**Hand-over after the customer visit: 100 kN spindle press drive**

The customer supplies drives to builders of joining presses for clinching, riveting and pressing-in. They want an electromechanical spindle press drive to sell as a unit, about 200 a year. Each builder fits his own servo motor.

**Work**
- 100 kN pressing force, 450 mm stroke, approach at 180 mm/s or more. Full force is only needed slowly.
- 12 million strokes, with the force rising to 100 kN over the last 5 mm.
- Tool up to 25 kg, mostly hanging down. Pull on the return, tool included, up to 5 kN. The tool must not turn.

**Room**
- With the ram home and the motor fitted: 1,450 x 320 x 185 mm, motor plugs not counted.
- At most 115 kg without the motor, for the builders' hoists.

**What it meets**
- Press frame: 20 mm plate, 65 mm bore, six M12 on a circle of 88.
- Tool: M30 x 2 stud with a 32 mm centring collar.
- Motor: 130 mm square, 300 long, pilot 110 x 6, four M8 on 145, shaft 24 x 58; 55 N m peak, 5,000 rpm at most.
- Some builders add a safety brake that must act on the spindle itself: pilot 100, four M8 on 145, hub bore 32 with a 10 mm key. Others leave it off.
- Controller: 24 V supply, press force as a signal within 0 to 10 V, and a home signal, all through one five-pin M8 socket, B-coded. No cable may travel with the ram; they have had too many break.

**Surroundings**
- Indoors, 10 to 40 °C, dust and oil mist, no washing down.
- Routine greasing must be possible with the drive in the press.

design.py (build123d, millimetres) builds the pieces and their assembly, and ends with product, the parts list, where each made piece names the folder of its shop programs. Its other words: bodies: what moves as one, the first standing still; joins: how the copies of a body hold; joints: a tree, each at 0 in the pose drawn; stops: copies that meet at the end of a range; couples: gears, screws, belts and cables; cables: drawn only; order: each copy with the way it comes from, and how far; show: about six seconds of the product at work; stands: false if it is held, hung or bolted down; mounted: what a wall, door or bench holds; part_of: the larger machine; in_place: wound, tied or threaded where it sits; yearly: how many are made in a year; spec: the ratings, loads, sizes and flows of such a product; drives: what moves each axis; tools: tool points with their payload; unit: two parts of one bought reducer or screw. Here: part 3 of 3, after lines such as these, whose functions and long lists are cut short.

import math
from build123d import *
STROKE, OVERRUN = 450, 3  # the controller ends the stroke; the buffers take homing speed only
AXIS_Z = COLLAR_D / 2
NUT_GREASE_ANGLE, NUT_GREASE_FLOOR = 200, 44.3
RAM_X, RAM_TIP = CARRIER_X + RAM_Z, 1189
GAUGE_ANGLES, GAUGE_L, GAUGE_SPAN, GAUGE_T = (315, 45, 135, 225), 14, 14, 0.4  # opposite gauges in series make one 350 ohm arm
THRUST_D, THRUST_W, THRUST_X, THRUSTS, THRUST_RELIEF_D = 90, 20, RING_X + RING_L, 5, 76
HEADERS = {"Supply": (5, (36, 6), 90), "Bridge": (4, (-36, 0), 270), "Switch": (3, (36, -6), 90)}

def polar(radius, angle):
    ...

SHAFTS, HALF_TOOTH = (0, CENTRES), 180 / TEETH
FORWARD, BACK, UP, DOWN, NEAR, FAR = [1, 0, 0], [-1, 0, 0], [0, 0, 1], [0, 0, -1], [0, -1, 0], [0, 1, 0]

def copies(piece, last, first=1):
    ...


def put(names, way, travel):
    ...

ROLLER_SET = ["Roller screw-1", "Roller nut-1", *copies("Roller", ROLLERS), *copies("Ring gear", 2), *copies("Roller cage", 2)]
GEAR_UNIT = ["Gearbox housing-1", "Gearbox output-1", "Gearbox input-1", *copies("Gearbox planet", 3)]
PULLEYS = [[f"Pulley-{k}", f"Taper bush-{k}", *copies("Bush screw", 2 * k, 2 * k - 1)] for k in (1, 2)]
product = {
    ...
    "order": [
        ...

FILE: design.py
        {"group": "force sensor", "steps": [
            {"put": ["Force ring-1"]}, *[put(f"Strain gauge-{k}", [0, *polar(1, a)], 20) for k, a in enumerate(GAUGE_ANGLES, 1)],
            put("Bridge terminal-1", DOWN, 20), put("Bridge socket-1", DOWN, 20), {"put": ["Gauge potting-1"], "in_place": "poured"}]},
        {"group": "drive train", "steps": [
            {"put": ROLLER_SET}, put("Nut carrier-1", FORWARD, 650), put("Nut key-1", UP, 20), put("Clamp ring-1", BACK, 400),
            put(copies("Grease nipple", 3, 2), [0, *polar(1, NUT_GREASE_ANGLE)], 15), put("Tip ring-1", FORWARD, 30), put("Tip circlip-1", FORWARD, 15),
            put("Ram-1", FORWARD, 510), put("Ram lock screw-1", DOWN, 30),
            {"put": copies("Guide band", 2), "in_place": "opened"}, put("@sleeve", BACK, 380),
            *[put([f"Thrust bearing inner ring-{k}", f"Thrust bearing outer ring-{k}"], BACK, 320) for k in range(THRUSTS, 0, -1)],
            put("Bearing spacer-1", BACK, 220), put("Locknut-1", BACK, 210), put("@force sensor", BACK, 220),
            put("Pulley bearing inner ring-1", BACK, 120), put("Seal track-1", BACK, 100)]},
        {"group": "retainer", "steps": [
            {"put": ["Retainer-1"]}, put("Shaft seal-1", FORWARD, 60), put("Pulley bearing outer ring-1", FORWARD, 50), put("Grease shield-1", FORWARD, 35),
            put("Bearing circlip-1", FORWARD, 35)]},
        {"group": "front end", "steps": [
            {"put": ["Front block-1"]}, put("Guide bush-1", BACK, 150), put("Buffer-2", BACK, 20), put("Wiper-1", FORWARD, 15), put("Grease nipple-1", NEAR, 20)]},
        {"group": "gear unit", "steps": [
            {"put": GEAR_UNIT}, put("Shaft key-1", [0, *polar(1, 90 + HALF_TOOTH)], 15)]},
        # the belt is laid round both pulleys on the bench, and they go on their shafts together, with the bushes loose
        {"group": "belt drive", "steps": [{"put": PULLEYS[0]}, put(PULLEYS[1], FAR, 20), {"put": ["Belt-1"], "in_place": "opened"}]},
        {"group": "amplifier", "steps": [{"put": ["Amplifier board-1"]}, put([f"{name} header-1" for name in HEADERS], DOWN, 10)]},
        {"group": "sensor cover", "steps": [{"put": ["Sensor cover-1"]}, put("Signal socket-1", NEAR, 15)]},
        {"group": "cap", "steps": [{"put": ["Grease cap-1"]}, {"put": ["Cap seal-1"], "in_place": "opened"}]},  # stretched over the plug
        {"put": ["Housing-1"]}, put("End dowel-1", BACK, 20), put("End dowel-2", FORWARD, 20),
        put("@drive train", BACK, 1220), put("Clocking screw-1", NEAR, 20), put("@retainer", BACK, 140),
        put("@front end", FORWARD, 280), put(copies("Block screw", 8), FORWARD, 130),
        put("Slide key-1", UP, 25), put(copies("Key screw", 2), UP, 35), put(copies("Guide rail", 2), UP, 15), put(copies("Rail screw", 12), UP, 20),
        put("Cover gasket-1", UP, 10), put("Slot cover-1", UP, 10), put(copies("Cover screw", 12), UP, 12),
        put("Belt case-1", BACK, 110), put(copies("Case screw", 4), BACK, 115), put("Retainer lock screw-1", UP, 35), put(copies("Blanking screw", 2), UP, 15),
        put("Screw key-1", [0, *polar(1, 90 + HALF_TOOTH)], 15),
        # the jack screw keeps the plate in its recess, and two screws, left finger-tight, keep the gearbox on the plate
        put("Tension plate-1", BACK, 80), put("Jack screw-1", FAR, 40), put("@gear unit", FORWARD, 100), put(["Gearbox screw-1", "Gearbox screw-3"], FORWARD, 115),
        # the bushes are clamped and the jack screw tensions the belt; then all four screws are tightened, before the adapter covers them
        put("@belt drive", BACK, 75), put(["Gearbox screw-2", "Gearbox screw-4"], FORWARD, 115),
        put("Motor adapter-1", FORWARD, 50), put(copies("Adapter screw", 8), FORWARD, 60), put("Access plug-1", FAR, 15),
        put(copies("Lid dowel", 2), BACK, 12), put("Case lid-1", BACK, 20), put(copies("Lid screw", 4), BACK, 30),
        put("Brake cap-1", BACK, 10), put(copies("Cap screw", 4), BACK, 15), put(copies("Brake plug", 4), BACK, 15),
        put("Grommet-1", DOWN, 12), put("Sensor plug-1", DOWN, 30), put("Home switch-1", DOWN, 25), put("Switch nut-1", DOWN, 15),
        put(copies("Board spacer", 4), DOWN, 8), put("@amplifier", DOWN, 12), put(copies("Board screw", 4), DOWN, 15),
        *[{"put": [f"{name} plug-1"], "path": [[6 if turn == 90 else -6, 0, 0], [0, 0, -15]]} for name, (pins, at, turn) in HEADERS.items()],
        put("Sensor gasket-1", DOWN, 12), put("@sensor cover", DOWN, 15), put(copies("Sensor screw", 6), DOWN, 20),
        put("Breather-1", DOWN, 15), put("@cap", NEAR, 15), put(copies("Mounting screw", 6), FORWARD, 45),
    ],
    "show": [{"move": {"ram": STROKE - 30}, "seconds": 2.2}, {"move": {"ram": STROKE}, "seconds": 1.4}, {"move": {"ram": 0}, "seconds": 2.4}],
    "stands": False,
    "part_of": "joining press",
    "mounted": ["Front block-1"],
    "spec": {
        "grams": 102000,
        "size": [1294, None, None],
        "volts": 24,
        "loads": [{"on": "Ram-1", "newtons": 100000, "way": BACK, "at": [RAM_TIP, 0, AXIS_Z]}],
        "mates": [["Front block-1", "PCD 88"], ["Motor adapter-1", "PCD 145"], ["Ram-1", "M30x2"]],
    },
}
